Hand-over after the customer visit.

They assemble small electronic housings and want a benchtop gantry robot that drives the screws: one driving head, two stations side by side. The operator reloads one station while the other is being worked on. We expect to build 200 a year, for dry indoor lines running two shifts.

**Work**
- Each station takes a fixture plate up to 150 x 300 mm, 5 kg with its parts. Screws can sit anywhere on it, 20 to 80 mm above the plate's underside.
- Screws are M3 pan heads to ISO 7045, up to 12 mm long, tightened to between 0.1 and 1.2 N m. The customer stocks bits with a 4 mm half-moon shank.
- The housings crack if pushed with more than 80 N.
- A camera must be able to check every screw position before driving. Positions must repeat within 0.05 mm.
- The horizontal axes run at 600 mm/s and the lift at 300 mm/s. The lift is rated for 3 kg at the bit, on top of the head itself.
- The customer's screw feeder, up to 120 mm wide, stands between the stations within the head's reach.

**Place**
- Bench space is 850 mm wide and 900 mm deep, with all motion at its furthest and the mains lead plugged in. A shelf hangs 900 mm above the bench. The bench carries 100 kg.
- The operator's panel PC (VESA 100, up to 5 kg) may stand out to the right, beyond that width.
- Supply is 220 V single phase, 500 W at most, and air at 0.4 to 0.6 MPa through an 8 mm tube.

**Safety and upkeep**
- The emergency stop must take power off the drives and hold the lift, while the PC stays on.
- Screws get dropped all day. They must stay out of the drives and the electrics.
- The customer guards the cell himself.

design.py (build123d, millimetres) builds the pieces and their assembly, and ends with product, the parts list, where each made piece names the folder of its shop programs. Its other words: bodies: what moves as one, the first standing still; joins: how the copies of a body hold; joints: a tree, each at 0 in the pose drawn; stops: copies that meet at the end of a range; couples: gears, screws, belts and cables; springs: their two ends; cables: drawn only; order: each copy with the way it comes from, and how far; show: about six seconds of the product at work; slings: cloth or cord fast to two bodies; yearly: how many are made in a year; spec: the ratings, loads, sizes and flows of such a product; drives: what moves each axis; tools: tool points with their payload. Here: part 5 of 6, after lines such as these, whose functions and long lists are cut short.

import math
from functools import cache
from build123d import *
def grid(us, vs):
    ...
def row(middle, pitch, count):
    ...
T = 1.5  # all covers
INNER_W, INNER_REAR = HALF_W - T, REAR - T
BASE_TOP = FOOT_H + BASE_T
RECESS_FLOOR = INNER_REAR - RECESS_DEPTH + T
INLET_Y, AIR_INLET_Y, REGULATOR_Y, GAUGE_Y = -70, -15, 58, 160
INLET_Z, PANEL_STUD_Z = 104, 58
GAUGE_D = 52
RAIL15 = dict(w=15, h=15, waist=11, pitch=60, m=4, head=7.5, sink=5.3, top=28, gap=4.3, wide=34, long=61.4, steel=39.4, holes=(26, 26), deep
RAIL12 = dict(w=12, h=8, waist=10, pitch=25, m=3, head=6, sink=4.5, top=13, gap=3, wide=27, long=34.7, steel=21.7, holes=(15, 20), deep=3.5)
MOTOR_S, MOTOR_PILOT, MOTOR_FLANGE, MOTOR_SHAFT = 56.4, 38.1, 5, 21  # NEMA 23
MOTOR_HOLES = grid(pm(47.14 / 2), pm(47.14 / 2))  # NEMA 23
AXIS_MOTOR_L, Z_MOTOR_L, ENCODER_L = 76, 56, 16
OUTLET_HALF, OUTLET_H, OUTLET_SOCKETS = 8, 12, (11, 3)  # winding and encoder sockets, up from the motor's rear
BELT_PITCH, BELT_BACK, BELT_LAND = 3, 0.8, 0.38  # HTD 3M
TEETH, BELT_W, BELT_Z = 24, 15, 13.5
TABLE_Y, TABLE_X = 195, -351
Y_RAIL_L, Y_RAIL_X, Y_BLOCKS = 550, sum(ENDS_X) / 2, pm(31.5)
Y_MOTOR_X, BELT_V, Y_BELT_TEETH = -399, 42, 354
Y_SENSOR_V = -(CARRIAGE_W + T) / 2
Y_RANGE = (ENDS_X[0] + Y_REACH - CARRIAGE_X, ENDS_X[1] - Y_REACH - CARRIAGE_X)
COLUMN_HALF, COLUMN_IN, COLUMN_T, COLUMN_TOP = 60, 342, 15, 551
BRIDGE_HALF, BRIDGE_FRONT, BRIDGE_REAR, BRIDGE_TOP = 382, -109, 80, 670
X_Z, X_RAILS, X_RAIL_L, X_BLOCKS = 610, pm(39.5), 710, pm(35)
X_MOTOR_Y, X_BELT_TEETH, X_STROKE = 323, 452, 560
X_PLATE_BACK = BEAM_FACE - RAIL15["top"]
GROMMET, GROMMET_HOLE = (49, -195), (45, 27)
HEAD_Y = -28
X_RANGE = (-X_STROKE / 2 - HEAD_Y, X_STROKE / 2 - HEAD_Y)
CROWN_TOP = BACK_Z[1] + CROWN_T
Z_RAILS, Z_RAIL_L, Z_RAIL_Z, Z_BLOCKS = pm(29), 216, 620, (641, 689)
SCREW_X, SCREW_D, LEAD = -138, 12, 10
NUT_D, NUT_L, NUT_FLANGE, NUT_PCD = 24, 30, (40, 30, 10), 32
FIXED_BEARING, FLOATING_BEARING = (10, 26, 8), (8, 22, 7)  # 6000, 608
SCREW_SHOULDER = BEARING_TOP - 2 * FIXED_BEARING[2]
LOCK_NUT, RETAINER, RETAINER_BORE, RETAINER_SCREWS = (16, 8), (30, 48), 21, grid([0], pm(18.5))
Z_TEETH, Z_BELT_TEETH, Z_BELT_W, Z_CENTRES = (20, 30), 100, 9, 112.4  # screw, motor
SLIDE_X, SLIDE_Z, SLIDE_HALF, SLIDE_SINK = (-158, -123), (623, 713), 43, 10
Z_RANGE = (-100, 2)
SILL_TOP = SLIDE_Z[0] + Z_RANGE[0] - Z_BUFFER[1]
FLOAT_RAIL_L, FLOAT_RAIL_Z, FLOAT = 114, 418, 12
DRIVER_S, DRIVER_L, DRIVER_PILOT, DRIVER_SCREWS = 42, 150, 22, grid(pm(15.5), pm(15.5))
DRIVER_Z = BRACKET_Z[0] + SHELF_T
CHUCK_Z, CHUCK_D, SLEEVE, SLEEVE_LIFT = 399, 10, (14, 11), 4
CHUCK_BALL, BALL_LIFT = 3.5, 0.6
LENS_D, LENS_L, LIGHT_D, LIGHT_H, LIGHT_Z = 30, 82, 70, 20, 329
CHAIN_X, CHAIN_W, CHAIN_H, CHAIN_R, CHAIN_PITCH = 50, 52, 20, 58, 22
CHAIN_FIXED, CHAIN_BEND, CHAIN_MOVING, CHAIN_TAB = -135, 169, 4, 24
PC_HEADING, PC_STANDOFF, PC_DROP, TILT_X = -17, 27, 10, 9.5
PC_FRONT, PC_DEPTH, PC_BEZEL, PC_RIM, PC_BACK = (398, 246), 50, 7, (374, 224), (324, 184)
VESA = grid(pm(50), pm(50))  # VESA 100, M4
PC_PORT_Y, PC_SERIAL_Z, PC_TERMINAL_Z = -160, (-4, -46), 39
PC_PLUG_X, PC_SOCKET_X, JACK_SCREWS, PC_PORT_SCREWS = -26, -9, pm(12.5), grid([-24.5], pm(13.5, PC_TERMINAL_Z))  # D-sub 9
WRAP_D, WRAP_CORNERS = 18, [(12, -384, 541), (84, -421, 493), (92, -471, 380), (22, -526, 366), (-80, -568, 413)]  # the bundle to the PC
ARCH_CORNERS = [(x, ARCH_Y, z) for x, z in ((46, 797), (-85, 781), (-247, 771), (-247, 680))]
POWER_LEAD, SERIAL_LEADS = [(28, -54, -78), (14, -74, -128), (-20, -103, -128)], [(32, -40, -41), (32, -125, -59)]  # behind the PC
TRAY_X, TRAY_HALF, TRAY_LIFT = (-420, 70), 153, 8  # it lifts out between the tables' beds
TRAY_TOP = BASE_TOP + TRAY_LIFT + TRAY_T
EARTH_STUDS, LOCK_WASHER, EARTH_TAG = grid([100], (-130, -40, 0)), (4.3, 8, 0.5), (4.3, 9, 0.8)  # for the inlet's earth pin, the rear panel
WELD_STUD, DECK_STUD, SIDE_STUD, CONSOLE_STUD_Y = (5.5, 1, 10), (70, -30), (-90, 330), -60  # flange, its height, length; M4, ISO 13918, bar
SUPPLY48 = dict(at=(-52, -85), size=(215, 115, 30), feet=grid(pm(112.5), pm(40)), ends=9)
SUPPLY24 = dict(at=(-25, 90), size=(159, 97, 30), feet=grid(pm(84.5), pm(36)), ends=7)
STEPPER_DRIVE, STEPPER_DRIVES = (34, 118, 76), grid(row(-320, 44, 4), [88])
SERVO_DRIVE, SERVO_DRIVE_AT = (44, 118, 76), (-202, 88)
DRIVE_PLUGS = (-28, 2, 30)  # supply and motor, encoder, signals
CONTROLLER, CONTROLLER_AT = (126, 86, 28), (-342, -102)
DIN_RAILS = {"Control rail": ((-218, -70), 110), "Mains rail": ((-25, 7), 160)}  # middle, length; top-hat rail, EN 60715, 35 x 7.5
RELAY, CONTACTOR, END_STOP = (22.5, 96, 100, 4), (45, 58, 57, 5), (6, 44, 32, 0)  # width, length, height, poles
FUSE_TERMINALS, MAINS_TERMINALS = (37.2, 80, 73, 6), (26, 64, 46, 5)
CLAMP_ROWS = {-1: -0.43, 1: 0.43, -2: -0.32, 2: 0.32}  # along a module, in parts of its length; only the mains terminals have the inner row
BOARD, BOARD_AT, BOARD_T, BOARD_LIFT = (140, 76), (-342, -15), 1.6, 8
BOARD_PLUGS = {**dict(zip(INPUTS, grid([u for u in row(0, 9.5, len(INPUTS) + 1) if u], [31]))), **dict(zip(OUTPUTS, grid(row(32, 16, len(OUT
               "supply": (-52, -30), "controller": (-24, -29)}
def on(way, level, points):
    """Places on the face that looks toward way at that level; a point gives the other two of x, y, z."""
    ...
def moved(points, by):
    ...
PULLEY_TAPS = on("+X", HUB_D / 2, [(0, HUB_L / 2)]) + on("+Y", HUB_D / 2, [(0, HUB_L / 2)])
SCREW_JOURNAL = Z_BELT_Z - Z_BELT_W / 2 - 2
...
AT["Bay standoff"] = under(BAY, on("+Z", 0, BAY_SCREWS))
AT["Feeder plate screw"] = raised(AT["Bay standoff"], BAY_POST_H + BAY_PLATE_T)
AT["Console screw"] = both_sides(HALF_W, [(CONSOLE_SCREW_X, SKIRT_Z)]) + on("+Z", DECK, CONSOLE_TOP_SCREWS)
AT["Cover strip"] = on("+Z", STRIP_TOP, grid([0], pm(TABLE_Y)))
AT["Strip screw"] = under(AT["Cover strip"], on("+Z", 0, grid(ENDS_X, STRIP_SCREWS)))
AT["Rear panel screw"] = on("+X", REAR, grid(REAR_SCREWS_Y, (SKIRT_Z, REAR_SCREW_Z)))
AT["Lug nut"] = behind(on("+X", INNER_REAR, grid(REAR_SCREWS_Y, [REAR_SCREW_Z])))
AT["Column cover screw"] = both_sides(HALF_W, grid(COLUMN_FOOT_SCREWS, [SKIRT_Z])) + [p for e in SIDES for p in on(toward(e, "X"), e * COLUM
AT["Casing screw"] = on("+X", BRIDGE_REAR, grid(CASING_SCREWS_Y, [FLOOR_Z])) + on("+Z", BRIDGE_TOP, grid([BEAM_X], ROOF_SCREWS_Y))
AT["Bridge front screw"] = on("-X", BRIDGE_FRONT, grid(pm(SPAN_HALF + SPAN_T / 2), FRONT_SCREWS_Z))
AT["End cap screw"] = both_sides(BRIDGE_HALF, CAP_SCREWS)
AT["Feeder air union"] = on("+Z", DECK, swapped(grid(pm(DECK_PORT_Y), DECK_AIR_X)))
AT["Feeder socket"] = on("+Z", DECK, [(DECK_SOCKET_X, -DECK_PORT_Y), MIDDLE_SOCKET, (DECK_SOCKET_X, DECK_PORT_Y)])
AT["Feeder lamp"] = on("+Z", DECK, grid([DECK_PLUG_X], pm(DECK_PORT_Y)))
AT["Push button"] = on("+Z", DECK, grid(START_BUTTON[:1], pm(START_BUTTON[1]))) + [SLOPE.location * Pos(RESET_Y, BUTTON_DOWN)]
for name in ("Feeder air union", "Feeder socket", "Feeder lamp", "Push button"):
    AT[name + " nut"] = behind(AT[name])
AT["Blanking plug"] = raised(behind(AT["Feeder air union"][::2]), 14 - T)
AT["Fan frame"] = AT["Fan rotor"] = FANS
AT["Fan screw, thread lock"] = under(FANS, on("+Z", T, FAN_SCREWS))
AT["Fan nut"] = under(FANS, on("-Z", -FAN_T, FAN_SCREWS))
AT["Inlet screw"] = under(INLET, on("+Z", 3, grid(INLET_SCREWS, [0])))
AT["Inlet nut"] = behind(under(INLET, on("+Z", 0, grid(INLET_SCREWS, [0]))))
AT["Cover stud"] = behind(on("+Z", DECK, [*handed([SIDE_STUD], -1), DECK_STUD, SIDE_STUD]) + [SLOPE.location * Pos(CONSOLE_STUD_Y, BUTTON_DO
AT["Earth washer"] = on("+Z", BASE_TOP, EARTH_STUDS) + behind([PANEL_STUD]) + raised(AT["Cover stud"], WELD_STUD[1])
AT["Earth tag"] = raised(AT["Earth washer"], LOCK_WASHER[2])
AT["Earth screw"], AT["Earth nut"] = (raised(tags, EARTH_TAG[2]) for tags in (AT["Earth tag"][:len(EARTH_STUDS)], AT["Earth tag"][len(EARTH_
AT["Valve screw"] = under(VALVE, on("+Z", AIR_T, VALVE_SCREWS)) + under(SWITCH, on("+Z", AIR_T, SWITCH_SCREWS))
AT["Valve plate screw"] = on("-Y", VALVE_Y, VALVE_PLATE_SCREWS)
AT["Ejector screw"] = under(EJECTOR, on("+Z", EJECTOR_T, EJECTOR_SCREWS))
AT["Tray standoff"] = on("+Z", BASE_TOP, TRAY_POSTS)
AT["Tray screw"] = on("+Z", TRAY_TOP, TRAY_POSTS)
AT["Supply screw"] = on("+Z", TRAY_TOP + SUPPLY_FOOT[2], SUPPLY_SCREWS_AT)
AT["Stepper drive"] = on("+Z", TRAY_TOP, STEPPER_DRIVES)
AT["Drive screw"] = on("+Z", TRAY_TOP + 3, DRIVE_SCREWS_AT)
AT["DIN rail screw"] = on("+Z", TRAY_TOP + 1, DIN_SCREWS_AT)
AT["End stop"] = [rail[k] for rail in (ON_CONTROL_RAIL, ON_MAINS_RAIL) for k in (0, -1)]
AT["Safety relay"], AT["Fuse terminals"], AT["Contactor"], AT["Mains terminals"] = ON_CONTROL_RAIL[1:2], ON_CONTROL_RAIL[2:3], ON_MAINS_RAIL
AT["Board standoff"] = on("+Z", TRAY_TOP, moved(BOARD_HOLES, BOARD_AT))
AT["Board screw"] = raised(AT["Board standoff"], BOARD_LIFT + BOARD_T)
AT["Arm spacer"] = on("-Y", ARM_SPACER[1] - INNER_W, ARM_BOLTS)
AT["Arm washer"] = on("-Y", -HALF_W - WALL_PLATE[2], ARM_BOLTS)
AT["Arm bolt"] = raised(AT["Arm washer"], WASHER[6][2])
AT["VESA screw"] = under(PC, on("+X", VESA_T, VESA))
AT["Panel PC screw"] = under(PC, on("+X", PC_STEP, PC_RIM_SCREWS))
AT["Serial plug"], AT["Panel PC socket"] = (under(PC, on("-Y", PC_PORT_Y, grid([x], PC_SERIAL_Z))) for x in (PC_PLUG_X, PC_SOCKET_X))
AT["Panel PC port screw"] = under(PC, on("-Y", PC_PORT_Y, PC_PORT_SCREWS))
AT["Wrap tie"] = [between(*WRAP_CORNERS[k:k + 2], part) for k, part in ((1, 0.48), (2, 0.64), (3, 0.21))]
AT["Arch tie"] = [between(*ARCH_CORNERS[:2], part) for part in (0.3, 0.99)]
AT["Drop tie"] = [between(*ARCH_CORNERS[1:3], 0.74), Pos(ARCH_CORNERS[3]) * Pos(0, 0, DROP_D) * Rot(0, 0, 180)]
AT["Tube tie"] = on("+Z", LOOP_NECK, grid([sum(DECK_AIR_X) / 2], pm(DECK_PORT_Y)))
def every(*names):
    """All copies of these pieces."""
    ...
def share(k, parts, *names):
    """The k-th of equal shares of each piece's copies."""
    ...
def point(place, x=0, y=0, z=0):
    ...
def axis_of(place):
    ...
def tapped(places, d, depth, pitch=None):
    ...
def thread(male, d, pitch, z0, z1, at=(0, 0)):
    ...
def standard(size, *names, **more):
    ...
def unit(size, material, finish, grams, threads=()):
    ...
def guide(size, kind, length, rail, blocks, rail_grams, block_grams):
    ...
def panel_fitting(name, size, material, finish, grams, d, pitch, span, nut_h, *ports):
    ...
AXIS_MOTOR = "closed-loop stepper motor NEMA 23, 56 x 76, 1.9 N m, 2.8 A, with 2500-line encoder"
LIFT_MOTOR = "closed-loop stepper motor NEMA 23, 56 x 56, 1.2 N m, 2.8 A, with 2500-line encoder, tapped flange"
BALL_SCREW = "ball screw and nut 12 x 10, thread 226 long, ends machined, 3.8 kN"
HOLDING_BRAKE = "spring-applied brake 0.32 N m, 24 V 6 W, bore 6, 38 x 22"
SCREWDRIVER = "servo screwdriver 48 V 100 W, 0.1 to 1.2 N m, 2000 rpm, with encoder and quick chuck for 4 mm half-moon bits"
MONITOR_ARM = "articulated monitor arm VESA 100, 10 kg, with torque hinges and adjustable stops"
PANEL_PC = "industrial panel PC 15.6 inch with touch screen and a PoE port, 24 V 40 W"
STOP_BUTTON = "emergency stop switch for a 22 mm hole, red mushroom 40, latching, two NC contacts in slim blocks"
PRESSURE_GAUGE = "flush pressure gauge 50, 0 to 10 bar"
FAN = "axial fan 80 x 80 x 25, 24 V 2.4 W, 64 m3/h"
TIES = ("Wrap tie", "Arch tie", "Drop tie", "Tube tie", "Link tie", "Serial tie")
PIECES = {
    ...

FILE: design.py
    **standard("ISO4762 M4x40", "Ejector screw"),
    **standard("ISO4762 M5x10", "Axis motor screw", "Z motor screw"),
    **standard("ISO4762 M5x16", "End plate screw", "Sill screw"),
    **standard("ISO4762 M5x25", "End block screw", "Beam screw", "Crown screw", "Spacer screw"),
    **standard("ISO4762 M5x30", "Tension screw, thread lock"),
    **standard("ISO4762 M5x40", "Tie screw"),
    **standard("ISO4762 M6x20", "Bed screw"),
    **standard("ISO4762 M6x25", "Post screw"),
    **standard("ISO4762 M6x30", "Arm bolt", finish="stainless steel"),
    **standard("ISO4762 M8x30", "Column screw"),
    **standard("ISO4026 M4x4", "Pulley set screw, thread lock", "Z set screw, thread lock"),
    **standard("ISO4026 M4x8", "Nozzle set screw, thread lock"),
    **standard("ISO4032 M3", "Inlet nut"),
    **standard("ISO4032 M4", "Fan nut", "Earth nut"),
    **standard("ISO7089 M5", "Z motor washer"),
    **standard("ISO7089 M6", "Arm washer"),
    **standard("ISO7089 M8", "Column washer"),
    **standard("CLINCH M4", "Lug nut", "Chain nut"),
    **standard("STANDOFF M4x10", "Bay standoff"),
    **standard("ISO2338 6x20", "Post dowel", "Column dowel", "Beam dowel", "Carriage dowel", "Spacer dowel"),
    **standard("ISO2338 4x16", "Saddle dowel", "Crown dowel", "Sill dowel", "Tool plate dowel"),
    **standard("ISO2338 3x8", "Table rail pin", "X rail pin", "X block pin", "Z rail pin", "Float rail pin"),
    **standard("ISO2338 5x26", "Idler pin"),
    **standard("BEARING 625", "Idler bearing inner ring", "Idler bearing outer ring"),
    **standard("BEARING 6000", "Fixed bearing inner ring", "Fixed bearing outer ring"),
    **standard("BEARING 608", "Floating bearing inner ring", "Floating bearing outer ring"),
    "Idler shim": unit("shim ring 5 x 8 x 0.5", "steel", "bright steel", 0.1),
    "Idler sleeve": unit("spacer sleeve 5.2 x 8 x 9", "steel", "zinc steel", 2),
    "Lock nut": unit("bearing lock nut M10 x 1 with locking insert", "steel", "black steel", 9, thread(False, 10, 1, 0, LOCK_NUT[1])),
    "Guide rod": unit("shoulder screw 5 x 40, M4, with locking patch", "steel", "ground steel", 8, thread(True, 4, 0.7, 0, -8)),
    "Tray standoff": unit("hexagon standoff M4 x 8, male and female", "brass", "brass", 3, thread(True, 4, 0.7, 0, -6) + thread(False, 4, 0.7, TRAY_LIFT, 1)),
    "Board standoff": unit("hexagon standoff M3 x 8, male and female", "brass", "brass", 2, thread(True, 3, 0.5, 0, -6) + thread(False, 3, 0.5, BOARD_LIFT, 1)),
    "Deck support": unit("hexagon standoff M4 x 38, male and female", "brass", "brass", 10, thread(True, 4, 0.7, 0, -6)),
    "Earth washer": unit("toothed lock washer M4, DIN 6797 A, 4.3 x 8 x 0.5", "steel", "zinc steel", 0.1),
    "Earth tag": unit("ring terminal M4 for the earth lead", "copper", "tin", 0.4),
    "Cover stud": unit("weld stud M4 x 10, ISO 13918 PT, steel 4.8, copper plated", "mild steel S235", "copper plated steel", 0.9, thread(True, 4, 0.7, 2, WELD_STUD[2])),
    "Foot": unit("rubber foot with stud 40 x 20, M8 x 12, 75 kg", "rubber", "black rubber", 45, thread(True, 8, 1.25, 0, -12)),
    **{name: unit("rubber buffer with stud 20 x 20, M6 x 10", "rubber", "black rubber", 12, thread(True, 6, 1, 0, -10)) for name in ("Table buffer", "X buffer")},
    "Z buffer": unit("rubber buffer with stud 15 x 15, M4 x 10", "rubber", "black rubber", 5, thread(True, 4, 0.7, 0, -10)),
    "Edge grommet": unit("rubber grommet strip for 1.5 mm sheet, 85 long", "rubber", "black rubber", 1),
    **{name: {**unit("cable tie 3.6 x 140, nylon, 180 N", "pa66", "black plastic", 0.7), "flexible": True} for name in TIES},
    "Ferrite": unit("ferrite sleeve for a 5 mm lead, 15 x 22, in a snap case", "ferrite", "black plastic", 10),
    "Grommet": unit("oblong rubber grommet for a 45 x 27 hole in 1.5 mm sheet", "rubber", "black rubber", 3),
    **guide(RAIL15, "15", Y_RAIL_L, "Table rail", "Table guide block", 800, 180),
    **guide(RAIL15, "15", X_RAIL_L, "X rail", "X guide block", 1030, 180),
    **guide(RAIL12, "miniature 12", Z_RAIL_L, "Z rail", "Z guide block", 140, 34),
    **guide(RAIL12, "miniature 12", FLOAT_RAIL_L, "Float rail", "Float guide block", 74, 34),
    "Axis motor": unit(AXIS_MOTOR, "laminated steel", "black paint", 1150),
    "Axis motor shaft": unit(AXIS_MOTOR, "stainless steel 303", "ground steel", 16),
    "Z motor": unit(LIFT_MOTOR, "laminated steel", "black paint", 800, tapped(on("+Z", 0, MOTOR_HOLES), 5, MOTOR_FLANGE)),
    "Z motor shaft": unit(LIFT_MOTOR, "stainless steel 303", "ground steel", 16),
    **{name: unit(f"timing pulley HTD 3M, {teeth} teeth, {width} mm belt, bore 8", "aluminium 6061", "aluminium", grams, tapped(PULLEY_TAPS, 4, 4))
       for name, teeth, width, grams in (("Drive pulley", TEETH, BELT_W, 19), ("Screw pulley", Z_TEETH[0], Z_BELT_W, 10), ("Z motor pulley", Z_TEETH[1], Z_BELT_W, 21))},
    "Idler": unit("timing idler pulley HTD 3M, 24 teeth, 15 mm belt, for 625 bearings", "aluminium 6061", "aluminium", 10),
    **{name: {**unit(f"timing belt HTD 3M, 3 mm pitch, {width} wide, {kind}, {teeth * BELT_PITCH} long", "rubber", "black rubber", grams), "flexible": True}
       for name, kind, teeth, width, grams in (("Table belt", "open", Y_BELT_TEETH, BELT_W, 39), ("X belt", "open", X_BELT_TEETH, BELT_W, 50),
                                               ("Z belt", "endless", Z_BELT_TEETH, Z_BELT_W, 7))},
    "Belt clamp": unit("toothed clamp plate HTD 3M, 15 mm belt, 40 long", "aluminium 6061", "aluminium", 11),
    "Ball screw": unit(BALL_SCREW, "bearing steel", "bright steel", 230, thread(True, SCREW_D, LEAD, SILL_TOP, SCREW_SHOULDER) + thread(True, 10, 1, CROWN_TOP - 2, SCREW_JOURNAL)),
    "Ball nut": unit(BALL_SCREW, "bearing steel", "grey steel", 137, thread(False, SCREW_D, LEAD, -NUT_L, NUT_FLANGE[2])),
    "Z brake": unit(HOLDING_BRAKE, "mild steel S235", "zinc steel", 130),
    "Z brake disc": unit(HOLDING_BRAKE, "steel", "black steel", 12),
    "Slot sensor": unit("slotted photoelectric home switch, 5 mm gap, 24 V NPN", "PBT", "black plastic", 5),
    "X sensor": unit("slotted photoelectric home switch, flat, 5 mm gap, 24 V NPN", "PBT", "black plastic", 4),
    "Drag chain": unit("cable drag chain 15 x 44, R58, 30 links, with end brackets", "PA6", "black plastic", 290),
    "Screwdriver": unit(SCREWDRIVER, "aluminium", "black paint", 720, tapped(on("-Z", 0, DRIVER_SCREWS), 4, 9)),
    **{name: unit(SCREWDRIVER, "steel", "bright steel", grams) for name, grams in (("Screwdriver spindle", 26), ("Chuck sleeve", 6), ("Chuck ball", 0.2))},
    "Bit": unit("screwdriver bit PH1, 4 mm half-moon shank, 100 long, hardened", "tool steel", "grey steel", 9),
    "Nozzle fitting": unit("miniature push-in fitting, M5 stud, for 6 mm air tube", "brass", "nickel", 5, thread(True, 5, 0.8, 0, -3.5)),
    "Valve fitting": unit("push-in pneumatic fitting M8 x 1, 6 mm tube, straight, 10 bar", "brass", "brass", 9, thread(True, 8, 1, 0, -3.5)),
    "Camera": unit("machine-vision camera 5 MP, powered by its network lead, with 25 mm lens and electric focus from 75 to 140 mm, driven by the camera", "aluminium", "black paint", 190,
                   tapped(CAMERA_TAPS, 3, 5) + thread(False, 27, 0.5, -LENS_L, 4 - LENS_L)),
    "Ring light": unit("LED ring light 70 mm, 24 V 4 W, M27 x 0.5", "aluminium", "aluminium", 110, thread(True, 27, 0.5, LIGHT_NECK, LIGHT_NECK + 3)),
    "Solenoid valve": unit("pneumatic solenoid valve 3/2, 24 V DC 3 W, closed at rest", "aluminium", "#c9c8ad plastic", 105, tapped(VALVE_PORT, 8, 6, 1)),
    "Vacuum switch": unit("vacuum switch 0 to -1 bar, 24 V NPN", "PBT", "light grey plastic", 25),
    "Vacuum ejector": unit("vacuum ejector, 1 mm jet, with silencer", "aluminium", "aluminium", 45),
    **panel_fitting("Air regulator", "pressure regulator 0.5 to 8 bar, panel mounted, with filter", "zinc alloy", "black plastic", 160, 30, 1.5, (-T, 9), 7, *tapped(REGULATOR_PORT, 10, 9, 1)),
    "Air manifold": unit("push-in branch fitting M10 x 1, for one 6 mm and two 4 mm tubes, 10 bar", "PBT", "black plastic", 18, thread(True, 10, 1, 0, -7)),
    "Blanking plug": unit("push-in blanking plug 4 mm, 10 bar", "PBT", "black plastic", 0.5),
    **panel_fitting("Air inlet", "push-in bulkhead union, 8 mm tube", "brass", "nickel", 28, 16, 1, (0, -14), 5),
    **panel_fitting("Pressure gauge", PRESSURE_GAUGE, "steel", "chrome", 85, GAUGE_D, 1.5, (0, -12), 5),
    "Pressure gauge dial": unit(PRESSURE_GAUGE, "aluminium", "#dfe8ee paint", 5),
    **panel_fitting("Feeder air union", "push-in bulkhead union, 4 mm tube", "brass", "brass", 10, 10, 1, (0, -14), 3),
    **panel_fitting("Feeder socket", "round keyed panel socket M12 x 1, 4 pins, 5 A", "zinc alloy", "nickel", 6, 12, 1, (0, -12), 2),
    **panel_fitting("Feeder lamp", "LED pilot lamp 12 mm, green, 24 V 0.3 W", "PC", "#a9dcc8 plastic", 4, 12, 1, (0, -12), 2),
    **panel_fitting("Push button", "stainless flush push button M19 x 1, one NO contact, 24 V 2 A", "stainless steel 304", "stainless steel", 25, 19, 1, (0, -16), 3),
    "Emergency stop body": unit(STOP_BUTTON, "PA6", "black plastic", 42, thread(True, 22, 1.5, 0, -13)),
    "Emergency stop button": unit(STOP_BUTTON, "PA6", "red plastic", 14),
    "Emergency stop nut": unit(STOP_BUTTON, "PA6", "grey plastic", 4, thread(False, 22, 1.5, 0, 6)),
    "Mains inlet": unit("IEC appliance inlet with switch and fuse, C14, 250 V 10 A, screwed, with a 5 x 20 fuse T5A", "PA6", "black plastic", 30),
    "Mains plug": unit("mains cord connector IEC C13, 250 V 10 A", "PVC", "black plastic", 30),
    "Fan frame": unit(FAN, "PBT", "black plastic", 44),
    "Fan rotor": unit(FAN, "PBT", "dark grey plastic", 30),
    "Motor supply": unit("enclosed power supply 230 V to 48 V 350 W, 7.3 A, with mounting feet", "aluminium", "aluminium", 760),
    "Control supply": unit("enclosed power supply 230 V to 24 V 150 W, 6.5 A, with mounting feet", "aluminium", "aluminium", 480),
    "Stepper drive": unit("closed-loop stepper driver 48 V, 5 A peak", "aluminium", "black paint", 280),
    "Screwdriver drive": unit("servo driver with torque control 48 V, 8 A peak", "aluminium", "dark grey paint", 450),
    "Motion controller": unit("motion controller, 4 axes, Ethernet, 24 V 5 W", "steel", "dark grey paint", 320),
    **{name: unit(f"top-hat rail EN 60715, 35 x 7.5, {length} long", "steel", "zinc steel", round(length / 3)) for name, (at, length) in DIN_RAILS.items()},
    "Safety relay": unit("safety relay 24 V 2 W, two channels, monitored manual reset, four NO and one NC contact, rail clip", "PA6", "yellow plastic", 190),
    "Contactor": unit("mini contactor 24 V DC coil 3 W, three poles 230 V 20 A, one NC mirror contact, rail clip", "PA6", "light grey plastic", 220),
    "Fuse terminals": unit("six two-level fuse terminal blocks 4 mm2, bridged, with 5 x 20 fuses T0.5A to T3.15A, rail clip", "PA6", "black plastic", 150),
    "Mains terminals": unit("five four-clamp terminal blocks 2.5 mm2, 24 A: L, N and three bridged PE, with end covers, rail clip", "PA6", "grey plastic", 70),
    "End stop": unit("end stop for top-hat rail, rail clip", "PA6", "grey plastic", 5),
    **{"Monitor arm " + name: unit(MONITOR_ARM, "steel", "black paint", grams) for name, grams in (("foot", 230), ("inner links", 340), ("outer link", 150), ("head", 50),
        ("plate", 120))},
    "Panel PC": unit(PANEL_PC, "steel", "#2b2c30 paint", 2500, tapped(on("+X", 0, VESA), 4, 10) + tapped(PORT_TAPS, 3, 7)),
    "Panel PC bezel": unit(PANEL_PC, "aluminium", "aluminium", 600, tapped(BEZEL_TAPS, 3, 4.5)),
    "Panel PC tape": unit(PANEL_PC, "foam", "black rubber", 3),
    "Panel PC screen": unit(PANEL_PC, "glass", "#10141c plastic", 400),
    "Panel PC terminal": unit(PANEL_PC, "PA6", "#58b45c plastic", 6),
    "Panel PC socket": unit(PANEL_PC, "steel", "nickel", 6),
    "Serial plug": unit("serial cable plug D-sub 9", "PVC", "black plastic", 20, [t for at in grid([0], JACK_SCREWS) for t in thread(True, 3, 0.5, 0, -4, at)]),
}

BELT_AXES = ("right table", "left table", "x")
BODIES = {"frame": []}
for k, name in enumerate(BELT_AXES):
    BODIES[name] = share(k, 3, "Belt anchor", "Belt clamp", "Clamp screw, thread lock", "Anchor screw") + share(k, 5, "Flag screw, thread lock")
    BODIES[name + " rotor"] = share(k, 3, "Axis motor shaft", "Drive pulley", "Pulley set screw, thread lock")
    BODIES[name + " idler"] = share(k, 3, "Idler", "Idler bearing outer ring")
for k, name in enumerate(BELT_AXES[:2]):
    BODIES[name] += share(k, 2, "Table guide block", "Table carriage", "Table block screw", "Saddle", "Saddle screw, thread lock", "Saddle dowel", "Table flag")

BODIES["x"] += every("X guide block", "X carriage", "X block screw", "Upper spacer", "Lower spacer", "Z back plate", "Tie screw", "Crown plate", "Crown screw", "Sill", "Sill screw",
                     "Z rail", "Z rail screw", "Z buffer", "Fixed bearing outer ring", "Floating bearing outer ring", "Bearing retainer", "Retainer screw, thread lock", "Z brake",
                     "Brake screw", "Z motor", "Z motor washer", "Z motor screw", "Z belt", "Z cover", "Motor hood", "Hood cheek", "Housing screw, thread lock", "Chain bracket",
                     "Chain bracket screw, thread lock", "X block pin", "Carriage dowel", "Spacer dowel", "Spacer screw", "Crown dowel", "Sill dowel", "Z rail pin",
                     "Camera arm", "Camera arm screw", "Camera block", "Camera block screw", "Camera", "Camera screw", "Ring light", "Arch tie")
BODIES["x"] += ["Long flag-1"] + share(2, 4, "Slot sensor", "Sensor screw") + share(1, 2, "Chain screw, thread lock", "Chain nut")
BODIES["z screw"] = every("Ball screw", "Fixed bearing inner ring", "Floating bearing inner ring", "Lock nut", "Z brake disc", "Screw pulley") + share(0, 2, "Z set screw, thread lock")
BODIES["z rotor"] = every("Z motor shaft", "Z motor pulley") + share(1, 2, "Z set screw, thread lock")
BODIES["z"] = every("Z guide block", "Z slide", "Z block screw", "Ball nut", "Nut screw", "Tool plate", "Tool plate screw", "Z flag", "Float rail", "Float rail screw", "Spring post",
                    "Spring post screw", "Driver spring", "Nozzle spring", "Tool plate dowel", "Float rail pin", "Drop tie")
BODIES["z"] += share(4, 5, "Flag screw, thread lock") + share(3, 4, "Slot sensor", "Sensor screw")
BODIES["driver"] = every("Driver bracket", "Screwdriver", "Screwdriver screw") + share(0, 2, "Float guide block", "Float block screw", "Guide rod")
BODIES["driver"] += ["Long flag-2"] + share(3, 5, "Flag screw, thread lock")
BODIES["spindle"] = every("Screwdriver spindle", "Chuck sleeve", "Chuck ball", "Bit")
BODIES["nozzle"] = every("Nozzle holder", "Nozzle", "Nozzle set screw, thread lock", "Nozzle fitting") + share(1, 2, "Float guide block", "Float block screw", "Guide rod")
BODIES["inner links"] = every("Monitor arm inner links", "Wrap tie")
BODIES["outer link"] = every("Monitor arm outer link", "Link tie")
BODIES["arm head"] = ["Monitor arm head-1"]
BODIES["pc"] = every("Monitor arm plate", "VESA screw", "Panel PC", "Panel PC bezel", "Panel PC tape", "Panel PC screen", "Panel PC screw", "Panel PC terminal",
                     "Panel PC socket", "Panel PC port screw", "Serial plug", "Serial tie", "Ferrite")

UPWARD, DOWNWARD, FRONTWARD, REARWARD, NEAR, FAR = [0, 0, 1], [0, 0, -1], [-1, 0, 0], [1, 0, 0], [0, -1, 0], [0, 1, 0]


def joint(name, kind, base, moves, at, axis, span=None, **more):
    return {"name": name, "type": kind, "on": base, "moves": moves, "at": at, "axis": axis, **({"range": list(span)} if span else {}), **more}


JOINTS = [
    joint("y1", "slide", "frame", "right table", point(SLEDS[0]), REARWARD, Y_RANGE),
    joint("y2", "slide", "frame", "left table", point(SLEDS[1]), REARWARD, Y_RANGE),
    joint("x", "slide", "frame", "x", [X_PLATE_BACK, HEAD_Y, X_Z], FAR, X_RANGE),
    joint("z", "slide", "x", "z", point(SCREW, z=sum(SLIDE_Z) / 2), UPWARD, Z_RANGE),
    joint("driver float", "slide", "z", "driver", point(AT["Guide rod"][0]), UPWARD, (0, FLOAT)),
    joint("nozzle float", "slide", "z", "nozzle", point(AT["Guide rod"][1]), UPWARD, (0, FLOAT)),
    joint("spindle", "hinge", "driver", "spindle", point(BIT, z=DRIVER_Z), DOWNWARD),
    joint("z screw", "hinge", "x", "z screw", point(SCREW, z=CROWN_TOP - FIXED_BEARING[2]), UPWARD),
    joint("z rotor", "hinge", "x", "z rotor", point(Z_MOTOR), UPWARD),
    *[joint(f"{axis} {wheel}", "hinge", "frame", f"{body} {wheel}", point(places[k], z=BELT_Z), axis_of(places[k]))
      for k, (axis, body) in enumerate(zip(("y1", "y2", "x"), BELT_AXES)) for wheel, places in (("rotor", DRIVES), ("idler", IDLERS))],
    joint("arm shoulder", "hinge", "frame", "inner links", point(INNER), UPWARD, (-30, 15), holds_by=["Monitor arm foot-1", "Monitor arm inner links-1"]),
    joint("arm elbow", "hinge", "inner links", "outer link", point(OUTER), UPWARD, (-19, 55), holds_by=["Monitor arm inner links-1", "Monitor arm outer link-1"]),
    joint("arm swivel", "hinge", "outer link", "arm head", point(TILT), UPWARD, (-22, 90), holds_by=["Monitor arm outer link-1", "Monitor arm head-1"]),
    joint("pc tilt", "hinge", "arm head", "pc", point(PC, TILT_X, 0, PC_DROP), axis_of(PC * Rot(-90, 0, 0)), (-35, 35), holds_by=["Monitor arm head-1", "Monitor arm plate-1"]),
]
DEGREES_PER_MM = 360 / (TEETH * BELT_PITCH)
COUPLES = [
    *[couple for k, (axis, belt, sense) in enumerate((("y1", "Table belt-1", -1), ("y2", "Table belt-2", 1), ("x", "X belt-1", 1))) for couple in (
        {"follows": f"{axis} rotor", "drive": axis, "ratio": sense * DEGREES_PER_MM, "between": [f"Drive pulley-{k + 1}", f"Belt clamp-{k + 1}"], "belt": belt},
        {"follows": f"{axis} idler", "drive": f"{axis} rotor", "between": [f"Idler-{k + 1}", f"Drive pulley-{k + 1}"], "belt": belt})],
    {"follows": "z screw", "drive": "z", "ratio": -360 / LEAD, "between": ["Ball screw-1", "Ball nut-1"], "unit": True},
    {"follows": "z rotor", "drive": "z screw", "between": ["Z motor pulley-1", "Screw pulley-1"], "belt": "Z belt-1"},
]
STOPS = [
    *[{"joint": f"y{k + 1}", "at": Y_RANGE[end], "between": [f"Table carriage-{k + 1}", f"Table buffer-{2 * k + end + 1}"]} for k in (0, 1) for end in (0, 1)],
    *[{"joint": "x", "at": X_RANGE[end], "between": ["X carriage-1", f"X buffer-{2 * end + 1}"]} for end in (0, 1)],
    {"joint": "z", "at": Z_RANGE[0], "between": ["Z slide-1", "Z buffer-3"]},
    {"joint": "z", "at": Z_RANGE[1], "between": ["Z slide-1", "Z buffer-1"]},
    *[stop for k, (name, slide) in enumerate((("driver float", "Driver bracket-1"), ("nozzle float", "Nozzle holder-1")), 1) for stop in (
        {"joint": name, "at": 0, "between": [f"Guide rod-{k}", f"Spring post-{k}"]}, {"joint": name, "at": FLOAT, "between": [slide, f"Spring post-{k}"]})],
]
DOWELLED_POSTS = (1, 5, 2, 6)
PRESSED_IN = {"Table rail pin": ["Right table bed", "Left table bed"], "Saddle dowel": ["Table carriage"], "Beam dowel": ["Beam"], "X rail pin": ["Beam"],
              "X block pin": ["X carriage"], "Carriage dowel": ["X carriage"], "Spacer dowel": ["Z back plate"], "Crown dowel": ["Z back plate"],
              "Sill dowel": ["Z back plate"], "Z rail pin": ["Z back plate"], "Tool plate dowel": ["Z slide"], "Float rail pin": ["Tool plate"],
              "Arm spacer": ["Right column"], "Bay standoff": ["Feeder bay"]}
RAIL_MODULES = {"Control rail": ["End stop-1", "Safety relay-1", "Fuse terminals-1", "End stop-2"],
                "Mains rail": ["End stop-3", "Contactor-1", "Contactor-2", "Mains terminals-1", "End stop-4"]}
JOINS = [
    ["Console-1", "Right console cheek-1", "weld"], ["Console-1", "Left console cheek-1", "weld"], ["Rear panel-1", "Inlet recess-1", "weld"], ["Middle deck-1", "Feeder bay-1", "weld"],
    ["Motor hood-1", "Hood cheek-1", "weld"],
    *[[nut, sheet, "press"] for nut, sheet in zip(every("Lug nut", "Chain nut"), every("Right side cover", "Middle deck",
        "Left side cover") + ["Bridge casing-1"] * 2 + ["Chain bracket-1"] * 2)],
    *[[stud, cover, "weld"] for stud, cover in zip(every("Cover stud"), every("Right side cover", "Middle deck", "Left side cover", "Console"))],
    *[[dowel, column, "press"] for dowel, column in zip(every("Column dowel"), every("Right column", "Left column") * 2)],
    *[[dowel, f"Bed post-{post}", "press"] for dowel, post in zip(every("Post dowel"), DOWELLED_POSTS * 2)],
    *[[pin, host, "press"] for name, hosts in PRESSED_IN.items() for k, host in enumerate(every(*hosts)) for pin in share(k, len(every(*hosts)), name)],
    *[[f"Idler pin-{k + 1}", f"Idler fork-{k + 1}", "press"] for k in range(3)],
    *[[ring, f"Idler-{k + 1}", "press"] for k in range(3) for ring in share(k, 3, "Idler bearing outer ring")],
    ["Floating bearing inner ring-1", "Ball screw-1", "press"],
    ["Mains plug-1", "Mains inlet-1", "press"],
    *[[plug, union, "press"] for plug, union in zip(every("Blanking plug"), every("Feeder air union")[::2])],  # pushed in, and gripped by the union's collet
    ["Panel PC screen-1", "Panel PC tape-1", "glue"], ["Panel PC tape-1", "Panel PC bezel-1", "glue"],
    ["Panel PC terminal-1", "Panel PC-1", "press"], ["Pressure gauge dial-1", "Pressure gauge-1", "press"],
    *[[socket, "Panel PC-1", "press"] for socket in every("Panel PC socket")],
    ["Link tie-1", "Monitor arm outer link-1", "tie"],
    *[[module, rail + "-1", "clamp"] for rail, modules in RAIL_MODULES.items() for module in modules],
]


# ---------------------------------------------------------------- order of assembly
def put(copies, way=None, travel=50):
    copies = every(copies) if isinstance(copies, str) and copies[0] != "@" else [copies] if isinstance(copies, str) else copies
    return {"put": copies, **({"from": way, "travel": travel} if way else {})}


def fit(*names, only=None):
    """Screws, nuts and fittings, each along its own axis; only: those copies."""
    steps = {}
    for name in names:
        for copy, place in zip(every(name), AT[name]):
            if only is None or copy in only:
                steps.setdefault((name, tuple(axis_of(place))), []).append(copy)
    return [put(copies, list(way), 45) for (name, way), copies in steps.items()]


def fit_share(k, parts, *names):
    return fit(*names, only=share(k, parts, *names))


def group(name, steps, way, travel):
    return [{"group": name, "steps": steps}, put("@" + name, way, travel)]


def belt_drive(k, belt):
    """Motor with its pulley, idler in its fork, the clamp, and the belt."""
    out, along = axis_of(DRIVES[k]), axis_of(DRIVES[k] * Rot(0, -90, 0))
    back, rings = [-v for v in out], list(zip(share(k, 3, "Idler bearing inner ring"), share(k, 3, "Idler bearing outer ring")))
    shims = share(k, 3, "Idler shim")
    wheel = [put(share(k, 3, "Idler")), put(list(rings[0]), back, 15), put(share(k, 3, "Idler sleeve"), out, 25), put(list(rings[1]), out, 15), put(shims[:1], back, 10),
             put(shims[1:], out, 10)]
    return [
        *group(f"motor {k + 1}", [put(share(k, 3, "Axis motor", "Axis motor shaft")), put(share(k, 3, "Drive pulley"), out, 30), *fit_share(k, 3, "Pulley set screw, thread lock")], back, 60),
        *[{**step, "travel": 110} for step in fit_share(k, 3, "Axis motor screw")],
        *group(f"idler {k + 1}", [put(share(k, 3, "Idler fork")), *group(f"wheel {k + 1}", wheel, along, 40), put(share(k, 3, "Idler pin"), out, 40)], out, 40),
        *fit_share(k, 3, "Fork screw"),
        *group(f"clamp {k + 1}", [put(share(k, 3, "Belt anchor")), put(share(k, 3, "Belt clamp"), axis_of(CLAMPS[k] * Rot(90, 0, 0)), 20), *fit_share(k, 3, "Clamp screw, thread lock")], out, 40),
        {"put": [belt], "in_place": "threaded"},  # through the fork, round the pulley, and both ends into the slack clamp, which is then drawn up
    ]


def table_unit(k, bed):
    blocks = share(k, 2, "Table guide block")
    return group(f"table unit {k + 1}", [
        put(bed), *fit_share(k, 2, "Table rail pin"), put(share(k, 2, "Table rail"), UPWARD), *fit_share(k, 2, "Table rail screw"), put(blocks[::-1], FRONTWARD, 140),
        *belt_drive(k, f"Table belt-{k + 1}"),
        *[step for end in (2 * k, 2 * k + 1) for step in group(f"end {end + 1}", [put([f"End block-{end + 1}"]), *fit_share(end, 4, "Table buffer")], UPWARD, 60)],
        *fit_share(k, 2, "End block screw"), *fit_share(k, 3, "Tension screw, thread lock"), *fit_share(k, 4, "Slot sensor", "Sensor screw"), *fit_share(k, 2, "Deck support"),
    ], UPWARD, 120) + [
        *fit_share(k, 2, "Bed screw"),
        *group(f"carriage {k + 1}", [put(share(k, 2, "Table carriage")), *fit_share(k, 2, "Saddle dowel", "Table flag"), *fit_share(k, 5, "Flag screw, thread lock")], UPWARD, 50),
        *fit_share(k, 2, "Table block screw"), *fit_share(k, 3, "Anchor screw"),
    ]


def earth_stud(k):
    """The k-th weld stud of the covers, with its washer, tag and nut."""
    return fit_share(k, 4, "Cover stud") + fit_share(k + 4, 8, "Earth washer", "Earth tag") + fit_share(k + 1, 5, "Earth nut")


def side_cover(k, cover):
    """It is brought in under the bridge, beside the column, and lowered round it."""
    fittings = share(k, 2, "Feeder air union", "Feeder lamp") + [f"Feeder socket-{2 * k + 1}", f"Push button-{k + 1}"]
    nuts = [copy.replace("-", " nut-") for copy in fittings]
    return [{"group": cover.lower(), "steps": [put(cover), put([f"Lug nut-{2 * k + 1}"], FRONTWARD, 10), put(fittings, UPWARD, 40), put(nuts, DOWNWARD, 40),
                                              *fit_share(k, 2, "Blanking plug"), *earth_stud(2 * k)]},
            {"put": ["@" + cover.lower()], "path": [[0, 0, 200], [0, -45 * SIDES[k], 0], [-620, 0, 0]]}]


def float_unit(k, name, first, way):
    """Slide, spring, post and rod go in as one."""
    parts = [*first, put(name + " spring", UPWARD, 40), put(share(k, 2, "Spring post"), UPWARD, 40), put(share(k, 2, "Guide rod"), UPWARD, 60)]
    return [*group(name.lower() + " float", parts, way, 70), *fit_share(k, 2, "Float block screw", "Spring post screw")]


HEAD_STEPS = [
    put("Tool plate"), *fit("Float rail pin"), put("Float rail", FRONTWARD), *fit("Float rail screw"), put("Float guide block", DOWNWARD, 120),
    *fit_share(3, 4, "Slot sensor", "Sensor screw"),
    *float_unit(0, "Driver", [put("Driver bracket"), put(["Long flag-2"], NEAR, 20), *fit_share(3, 5, "Flag screw, thread lock")], FRONTWARD),
    put(every("Screwdriver", "Screwdriver spindle", "Chuck sleeve", "Chuck ball"), UPWARD, 60), *fit("Screwdriver screw"), *float_unit(1, "Nozzle", [put("Nozzle holder")], FAR),
]
Z_STEPS = [
    put("Z back plate"), *fit("Z rail pin", "Spacer dowel", "Crown dowel"), put("Z rail", FRONTWARD), *fit("Z rail screw"), put("Z guide block", UPWARD, 120),
    *group("slide", [put("Z slide"), *fit("Tool plate dowel"), put(["Ball screw-1", "Ball nut-1"], UPWARD, 260), *fit("Nut screw"),
                     put(["Floating bearing inner ring-1", "Floating bearing outer ring-1"], DOWNWARD, 40)], FRONTWARD, 60), *fit("Z block screw"),
    *group("sill", [put("Sill"), put(["Z buffer-3", "Z buffer-4"], UPWARD, 20)], DOWNWARD, 50), *fit("Sill dowel", "Sill screw"),
    *fit_share(2, 4, "Slot sensor", "Sensor screw"), put("Lower spacer", REARWARD), *fit("Spacer screw"),
    put(["Z brake-1", "Z brake disc-1"], DOWNWARD, 30), *fit("Brake screw"), put("Upper spacer", REARWARD),
    *group("crown", [put("Crown plate"), put(["Z buffer-1", "Z buffer-2"], DOWNWARD, 20)], UPWARD, 80), *fit("Crown screw"),
    *[put([f"Fixed bearing inner ring-{k}", f"Fixed bearing outer ring-{k}"], UPWARD, 60) for k in (1, 2)],
    put("Bearing retainer", UPWARD), *fit("Retainer screw, thread lock"), put("Lock nut", UPWARD), put(["Z motor-1", "Z motor shaft-1"], DOWNWARD, 60),
    *fit("Z motor washer", "Z motor screw"),
    put(["Screw pulley-1", "Z motor pulley-1"], UPWARD, 40), *fit("Z set screw, thread lock"), {"put": ["Z belt-1"], "in_place": "threaded"},  # endless: it goes on with its pulleys
    *group("head", HEAD_STEPS, FRONTWARD, 60), *fit("Tool plate screw"), put("Z flag", DOWNWARD, 30), *fit_share(4, 5, "Flag screw, thread lock"),
    put("Z cover", UPWARD, 260), *fit("Housing screw, thread lock", only=[f"Housing screw, thread lock-{k}" for k in (1, 2, 4, 5)]),
    {**put("Bit", DOWNWARD, 110), "aside": {"Chuck sleeve-1": [0, 0, SLEEVE_LIFT], "Chuck ball-1": [BALL_LIFT, 0, 0]}},
    put("Nozzle", DOWNWARD, 80), put("Nozzle set screw, thread lock", FRONTWARD, 20), put("Nozzle fitting", FAR, 20),
    *group("vision", [put("Camera block"), put("Camera", NEAR), *fit("Camera screw"), put("Ring light", DOWNWARD, 20), put("Camera arm", FAR), *fit("Camera block screw")], FAR, 90),
    *fit("Camera arm screw"),
]
TRAY_STEPS = [
    put("Electrics tray"), put(["Motor supply-1", "Control supply-1"], UPWARD), *fit("Supply screw"),
    *[step for rail, modules in RAIL_MODULES.items() for step in group(rail.lower(), [put(rail), *[put([module], REARWARD, 170) for module in modules]], UPWARD, 50)],
    *fit("DIN rail screw"),
    put(every("Stepper drive", "Screwdriver drive", "Motion controller"), UPWARD), *fit("Drive screw", "Board standoff"), put("Interface board", UPWARD), *fit("Board screw"),
]
REAR_STEPS = [
    put("Rear panel"), put("Inlet recess", FRONTWARD), *group("regulator", [put("Air regulator"), put("Air manifold", UPWARD, 20)], FRONTWARD, 60),
    put("Air regulator nut", REARWARD, 60), put("Earth stud", REARWARD), *fit_share(3, 8, "Earth washer", "Earth tag"), *fit_share(0, 5, "Earth nut"),
    put(["Air inlet-1", "Mains inlet-1"], REARWARD, 70), put("Air inlet nut", FRONTWARD, 30), *fit("Inlet screw", "Inlet nut"),
    put(["Pressure gauge-1", "Pressure gauge dial-1"], REARWARD), put("Pressure gauge nut", FRONTWARD),
    *[put(share(k, 2, "Fan frame", "Fan rotor"), FRONTWARD) for k in (0, 1)], *fit("Fan screw, thread lock", "Fan nut"),
]
CONSOLE_STEPS = [
    put("Console"), put("Right console cheek", NEAR), put("Left console cheek", FAR), put(["Emergency stop body-1", "Emergency stop button-1"], axis_of(STOP), 70),
    put("Emergency stop nut", axis_of(behind([STOP])[0]), 48), *fit("Push button", "Push button nut", only=["Push button-3", "Push button nut-3"]), *earth_stud(3),
]
BRIDGE_STEPS = [
    put("Beam"), *fit("Beam dowel", "X rail pin"), put("X rail", FRONTWARD), *fit("X rail screw"), put("X guide block", NEAR, 460), *belt_drive(2, "X belt-1"),
    *group("x carriage", [put("X carriage"), *fit("X block pin", "Carriage dowel")], FRONTWARD, 50), *fit("X block screw"), *fit_share(2, 3, "Anchor screw"),
    put(["Long flag-1"], FRONTWARD), *fit_share(2, 5, "Flag screw, thread lock"),
]
ORDER = [
    put("Base plate"), *fit("Foot", "Motor hatch", "Hatch screw"), put(["Bed post-3", "Bed post-4"], UPWARD),
    *[step for k, post in enumerate(DOWELLED_POSTS) for step in
      group(f"post {post}", [put([f"Bed post-{post}"]), *fit_share(k, 8, "Post dowel"), *fit_share(k + 4, 8, "Post dowel")], UPWARD, 50)], *fit("Post screw"),
    *fit("Tray standoff"), *group("electrics", TRAY_STEPS, UPWARD, 200), *fit("Tray screw"),
    *[step for k in range(len(EARTH_STUDS)) for step in fit_share(k, 8, "Earth washer", "Earth tag")], *fit("Earth screw"),
    *table_unit(0, "Right table bed"), *table_unit(1, "Left table bed"),
    *[step for k, column in enumerate(("Right column", "Left column")) for step in
      group(column.lower(), [put(column), *fit_share(k, 4, "Column dowel"), *fit_share(k + 2, 4, "Column dowel")], UPWARD, 40)],
    *fit_share(0, 2, "Column washer", "Column screw"), *fit("Arm spacer"), put("Vacuum ejector", NEAR), *fit("Ejector screw"),
    put("Bridge floor", UPWARD), *fit_share(1, 2, "Column washer", "Column screw"), *group("x axis", BRIDGE_STEPS, UPWARD, 60), *fit("Beam screw"),
    *group("right end", [put("Right end plate"), *fit("X sensor", "X sensor screw"), *fit_share(0, 2, "X buffer")], NEAR, 50),
    *group("left end", [put("Left end plate"), *fit_share(1, 2, "X buffer"), put("Valve plate", NEAR), *fit("Valve plate screw"), put("Solenoid valve", NEAR),
                        *fit_share(0, 2, "Valve screw"), put("Valve fitting", REARWARD, 20)], FAR, 50), *fit("End plate screw"),
    *fit_share(2, 3, "Tension screw, thread lock"),
    *group("casing", [put("Bridge casing"), put(share(0, 2, "Chain nut"), DOWNWARD, 10), put("Grommet", UPWARD, 10)], UPWARD, 130), *fit("Casing screw"),
    put("Bridge front cover", FRONTWARD), *fit("Bridge front screw"),
    {"group": "z axis", "steps": Z_STEPS}, {"put": ["@z axis"], "path": [[-23, 0, 0], [0, 0, 470]]}, *fit("Tie screw"),  # lowered, and hung on the carriage's dowels
    *group("hood", [put("Motor hood"), put("Hood cheek", FAR)], UPWARD, 120), *fit("Housing screw, thread lock", only=[f"Housing screw, thread lock-{k}" for k in (3, 6, 7)]),
    *group("chain bracket", [put("Chain bracket"), put(share(1, 2, "Chain nut"), DOWNWARD, 10)], REARWARD, 70), *fit("Chain bracket screw, thread lock"),
    put("Drag chain", REARWARD, 70), *fit("Chain screw, thread lock"),
    *group("deck", [put("Middle deck"), *group("bay", [put("Feeder bay"), put("Bay standoff", DOWNWARD, 20)], DOWNWARD, 50), put(["Lug nut-2"], FRONTWARD, 10),
                    put(["Feeder socket-2"], UPWARD, 30), put(["Feeder socket nut-2"], DOWNWARD, 30), *earth_stud(1)], UPWARD, 60),
    put("Feeder plate", UPWARD, 30), *fit("Feeder plate screw"),
    *side_cover(0, "Right side cover"), *side_cover(1, "Left side cover"), *fit("Side cover screw", "Deck screw"),
    *group("column cover", [put("Right column cover"), put("Edge grommet", UPWARD, 30)], NEAR, 50),
    put("Left column cover", FAR), *fit("Column cover screw"), put("Vacuum switch", NEAR), *fit_share(1, 2, "Valve screw"),
    put("Right end cap", NEAR), put("Left end cap", FAR), *fit("End cap screw"),
    put("Saddle", UPWARD), *fit("Saddle screw, thread lock"), *group("console", CONSOLE_STEPS, FRONTWARD, 60), *fit("Console screw"), put("Cover strip", UPWARD), *fit("Strip screw"),
    *group("rear", REAR_STEPS, REARWARD, 100), *fit("Rear panel screw"), put("Mains plug", REARWARD, 70),
    put(every(*["Monitor arm " + name for name in ("foot", "inner links", "outer link", "head", "plate")]), NEAR), *fit("Arm washer", "Arm bolt"),
    *group("pc", [put(every("Panel PC", "Panel PC bezel", "Panel PC tape", "Panel PC screen", "Panel PC terminal", "Panel PC socket")),
                  *fit("Panel PC screw", "Panel PC port screw")], axis_of(PC * Rot(0, -90, 0)), 40),
    *fit("VESA screw", "Serial plug"), *[{"put": [tie], "in_place": "tied"} for tie in every(*TIES)], put("Ferrite", axis_of(PC * Rot(0, 90, 0)), 30),
]


# ---------------------------------------------------------------- cables and air tubes
# Mains, 220 V 500 W, in single cores of 1.5 mm2 on a rail of its own: cord > inlet with switch and T5A fuse > L and N terminals > control supply,
#     and through both contactors in series > motor supply.
# Earth: the inlet's earth pin > a stud on the base plate; a second stud there > the rear panel's stud; a third > the PE terminals > both supplies,
#     the 0 V of the 24 V, and a stud on each of middle deck, side covers and console.
# 48 V 7.3 A: motor supply > four stepper drives (5 A peak each) and the screwdriver's drive (8 A peak), in 2.5 mm2.
# 24 V 6.5 A: control supply > fuse terminals, a block for each pair: safety relay T1A, motion controller T1A, interface board T2A, each fan T0.5A,
#     panel PC T3.15A (it takes 1.7 A).
# Y2, Y1, X and Z motors (2.8 A): stepper drives 1 to 4, each by a winding cable of 4 x 0.75 mm2 and a screened encoder cable.
# Screwdriver (3 A): its own drive, by one hybrid cable for windings and encoder. The controller gives each drive its commands by a signal cable.
# Stop button, two NC contacts: safety relay. Two of its contacts hold one contactor each, so the stop button takes the mains off the motor supply twice;
#     the third drops the enable of all five drives at once, and the fourth the Z brake, which falls in. The reset button lies in series with both
#     contactors' mirror contacts, so a welded pole bars the restart. The controller reads the relay; it and the PC stay on.
# Interface board, inputs: two start buttons, four home sensors, the float sensor, the vacuum switch, the ready contacts of three feeders
#     (two of their sockets light a lamp).
# Interface board, outputs: Z brake 0.25 A, solenoid valve 0.13 A, ring light 0.17 A. A flat cable joins the board to the controller.
# Panel PC: network leads to controller and camera, serial leads to the screwdriver's drive and the controller.
# Air, 0.4 to 0.6 MPa: inlet > regulator, with its gauge > manifold > solenoid valve > ejector > vacuum switch and nozzle.
#     The manifold also feeds a union on each side; until a feeder takes its tube, that is parked in the plugged union beside it.
BLACK, GREY, YELLOW, EARTH, TUBE = "black rubber", "grey plastic", "#f2c200 plastic", "#9bb82e plastic", "#eceff0 plastic"
MAINS_CORES = ("#6b4226 plastic", "#2a62c9 plastic", EARTH)  # L, N, PE


def cable(d, finish, *corners):
    """A cable by its corners. A body's name holds for the corners after it; a fourth number is a corner's radius, else it is three diameters."""
    body, stations = "frame", []
    for corner in corners:
        if isinstance(corner, str):
            body = corner
        else:
            stations.append((body, Vector(*corner[:3]), corner[3] if len(corner) > 3 else 3.1 * d))
    ways = [(b[1] - a[1]).normalized() for a, b in zip(stations, stations[1:])]
    through = [(*stations[0][:2], ways[0])]
    for (body, at, radius), before, after in zip(stations[1:], ways, ways[1:]):
        reach = radius * math.tan(math.radians(before.get_angle(after)) / 2)
        through += [(body, at - before * reach, before), (body, at + after * reach, after)]
    through.append((*stations[-1][:2], ways[-1]))
    kept = [b for a, b in zip([None, *through], through) if a is None or (a[1] - b[1]).length > 0.5]
    return {"d": d, "finish": finish, "through": [[body, [round(v, 2) for v in at], [round(v, 4) for v in way]] for body, at, way in kept]}


def rise(x, y, z, height):
    """From a socket that looks up."""
    return [(x, y, z), (x, y, height)]


def from_drive(k, plug, shift, height):
    x, y = (*STEPPER_DRIVES, SERVO_DRIVE_AT)[k]
    return rise(x - 5, y + DRIVE_PLUGS[plug] + shift, TRAY_TOP + STEPPER_DRIVE[2], height)


def from_board(name, height):
    return rise(*moved([BOARD_PLUGS[name]], BOARD_AT)[0], TRAY_TOP + BOARD_LIFT + BOARD_T + 5, height)


def from_controller(x, row_side, height):
    return rise(CONTROLLER_AT[0] + x, CONTROLLER_AT[1] + row_side * (CONTROLLER[1] / 2 - 8), TRAY_TOP + CONTROLLER[2], height)


def from_module(name, pole, clamp_row, height, copy=0):
    width, length, tall, poles = {"Safety relay": RELAY, "Contactor": CONTACTOR, "Fuse terminals": FUSE_TERMINALS, "Mains terminals": MAINS_TERMINALS}[name]
    return rise(*point(AT[name][copy], row(0, width / poles, poles)[pole], length * CLAMP_ROWS[clamp_row], 0.7 * tall), height)

def from_supply(spec, pole, height):
    return rise(spec["at"][0] + spec["size"][0] / 2 - 8, spec["at"][1] + row(0, 9.5, spec["ends"])[pole], TRAY_TOP + 22, height)


def to_base_stud(k):
    x, y = EARTH_STUDS[k]
    return [(80, y, BASE_TOP + 2), (x - EARTH_TAG[1] / 2, y, BASE_TOP + 2)]


def to_cover_stud(k, heading):
    """Along the cover to the rim of a tag, from that angle in the stud's frame."""
    return [point(AT["Earth tag"][k + 4] * Rot(0, 0, heading), reach, 0, 1) for reach in (20, EARTH_TAG[1] / 2)]


def link_up(d, finish, start, end, *between):
    """Between two sockets that look up."""
    return cable(d, finish, *start, *between, *end[::-1])


GAP_Y = (COLUMN_IN + COLUMN_T + INNER_W) / 2  # between a column and its cover
BRIDGE_LANE, CHAIN_Z = 612, BRIDGE_TOP + CHAIN_H / 2


def to_column(start, x, z, side=-1, layer=0):
    """From a riser along the base, under a table's bed, and through a column's window."""
    y, height = start[-1][1:3]
    return [*start, (x, y, height), (x, side * 150, z), (x, side * (GAP_Y + layer), z)]


def through_chain(lane, layer=0):
    """From inside the bridge through the grommet and the drag chain."""
    y, radius, top = GROMMET[1] - layer, CHAIN_R - layer, CHAIN_Z + 2 * CHAIN_R - layer
    return [(lane, y, BRIDGE_LANE + layer), (lane, y, CHAIN_Z + layer), (lane, CHAIN_BEND + radius, CHAIN_Z + layer, radius), "x", (lane, CHAIN_BEND + radius, top, radius)]


def to_head(start, lane, z, layer=0):
    return [*to_column(start, lane - 44, z, -1, layer), (lane - 16, -GAP_Y - layer, BRIDGE_LANE + layer), *through_chain(lane, layer)]


def arch(lane, aside, up, layer=0):
    """From the chain's moving end along the motor hood, that far from the bundle's middle."""
    x, y, z = ARCH_CORNERS[1]
    return [(lane, y + aside, CHAIN_Z + 2 * CHAIN_R - layer), (x, y + aside, z + up)]


def over_front(lane, aside, up, layer=0):
    """On along the Z cover, and down in front of it; the bundle bows down with the slide."""
    x, y, z = ARCH_CORNERS[2]
    return [*arch(lane, aside, up, layer), "z", (x - up, y + aside, z + up, 50 + up), (x - up, y + aside, ARCH_CORNERS[3][2])]


def at_pc(*corners):
    return [point(PC, *corner) for corner in corners]


WRAP = [WRAP_CORNERS[0], "inner links", *[(*corner, radius) for corner, radius in zip(WRAP_CORNERS[1:], (100, 78, 78))], "outer link", (*WRAP_CORNERS[4], 56),
        "pc", *at_pc(SERIAL_LEADS[0])]


def to_pc(x):
    """Out through the notch in the column's cover, and on inside the wrap."""
    return [(x, -GAP_Y, 540), (x, -392, 540), (40, -398.5, 522), *WRAP[1:]]


def serial_loop(k):
    """The upper (0) or lower (1) serial lead; they lie side by side in their tie."""
    (x, y, tied), z = SERIAL_LEADS[1], PC_SERIAL_Z[k]
    return at_pc((x, y, tied + 3 - 6 * k), (22, -227, z - 12), (PC_PLUG_X, -227, z), (PC_PLUG_X, PC_PORT_Y - 50, z))


def motor_socket(place, length, k, side):
    return point(place, side * OUTLET_HALF, -MOTOR_S / 2 - OUTLET_H + 4, OUTLET_SOCKETS[k] - length)


def motor_cables(k, d):
    """Windings (0) or encoders (1) of the four steppers."""
    y2, y1, x, z = (motor_socket(AT["Axis motor"][1], AXIS_MOTOR_L, k, -1), motor_socket(AT["Axis motor"][0], AXIS_MOTOR_L, k, 1),
                    motor_socket(AT["Axis motor"][2], AXIS_MOTOR_L, k, -1), motor_socket(Z_MOTOR, Z_MOTOR_L, k, 1))
    starts, lane = [from_drive(n, k, -6, 150) for n in range(4)], (66, 60)[k]
    return [
        cable(d, BLACK, *starts[0], (-432 - 8 * k, starts[0][0][1], 150), (-432 - 8 * k, 120, y2[2]), (-432 - 8 * k, *y2[1:]), y2),
        cable(d, BLACK, *from_drive(1, k, -6, 150 + 8 * k), (-347, -40, 150 + 8 * k), (-347, -150, 100 - 8 * k), (-347, -215, y1[2]), (-347, *y1[1:]), y1),
        cable(d, BLACK, *to_column(from_drive(2, k, 0, 158), x[0] - 8, 100, 1), (x[0], GAP_Y, x[2]), x),
        cable(d, (BLACK, GREY)[k], *to_head(starts[3], lane, 100), (lane, -73, CHAIN_Z + 2 * CHAIN_R), (36 + 8 * k, -70, 762), (32 + 8 * k, z[1], z[2]), z),
    ]


UNDER_PC = 2 - PC_BACK[1] / 2
SENSOR_Y = TABLE_Y + Y_SENSOR_V
STOP_END, RESET_END = point(STOP, z=-47), point(AT["Push button"][2], z=-30)
CABLES = [
    cable(7, BLACK, point(INLET, *INLET_SOCKET, 54), (190, INLET_Y, INLET_Z + INLET_SOCKET[1]), (214, INLET_Y, 40, 90), (223, INLET_Y, 2)),
    *[cable(3, MAINS_CORES[k], point(INLET, 8 * k - 4, 16, -24), (70, INLET_Y + 8 * k - 4, INLET_Z + 16), *from_module("Mains terminals", k, -1, INLET_Z + 16)[::-1]) for k in (0, 1)],
    cable(3, EARTH, point(INLET, 0, -14, -24), (80, INLET_Y, INLET_Z - 14), *to_base_stud(0)),
    cable(3, EARTH, (RECESS_FLOOR - T - 1, INLET_Y + 6, PANEL_STUD_Z), (80, INLET_Y + 6, PANEL_STUD_Z), *to_base_stud(1)),
    cable(3, EARTH, *from_module("Mains terminals", 4, -2, 100), (62, -8, 100), (80, EARTH_STUDS[2][1], 70), *to_base_stud(2)),
    *[link_up(3, MAINS_CORES[k], start, end) for k in (0, 1) for start, end in (
        (from_module("Mains terminals", k, -2, 106 + 4 * k), from_module("Contactor", k + 1, -1, 106 + 4 * k, 1)),
        (from_module("Contactor", k + 1, 1, 106 + 4 * k, 1), from_module("Contactor", k + 1, 1, 106 + 4 * k)),
        (from_module("Contactor", k + 1, -1, 100 + 4 * k), from_supply(SUPPLY48, k, 100 + 4 * k)))],
    link_up(3, EARTH, from_module("Mains terminals", 2, -1, 96), from_supply(SUPPLY48, 2, 96)),
    *[link_up(3, MAINS_CORES[k], from_module("Mains terminals", k, 1, 100), from_supply(SUPPLY24, k, 100)) for k in range(3)],
    link_up(3, EARTH, from_module("Mains terminals", 3, 1, 104), from_supply(SUPPLY24, 3, 104)),
    *[cable(3, EARTH, *from_module("Mains terminals", 4, side, 126), (-80, side * 150, 104), (SIDE_STUD[0], side * (SIDE_STUD[1] - 20), 104), *to_cover_stud(k, side * 90))
      for k, side in ((0, -1), (2, 1))],
    cable(3, EARTH, *from_module("Mains terminals", 3, -1, 130), *to_cover_stud(1, 180)),
    cable(3, EARTH, *from_module("Mains terminals", 2, -2, 146), (-440, -6, 146), *to_cover_stud(3, 90)),
    link_up(6, BLACK, from_supply(SUPPLY48, 7, 142), from_drive(4, 0, -8, 142)),
    *[link_up(6, BLACK, from_drive(k + 1, 0, 8, 141), from_drive(k, 0, 8, 141)) for k in range(4)],
    link_up(5, BLACK, from_supply(SUPPLY24, 5, 122), from_module("Fuse terminals", 5, 1, 122)),
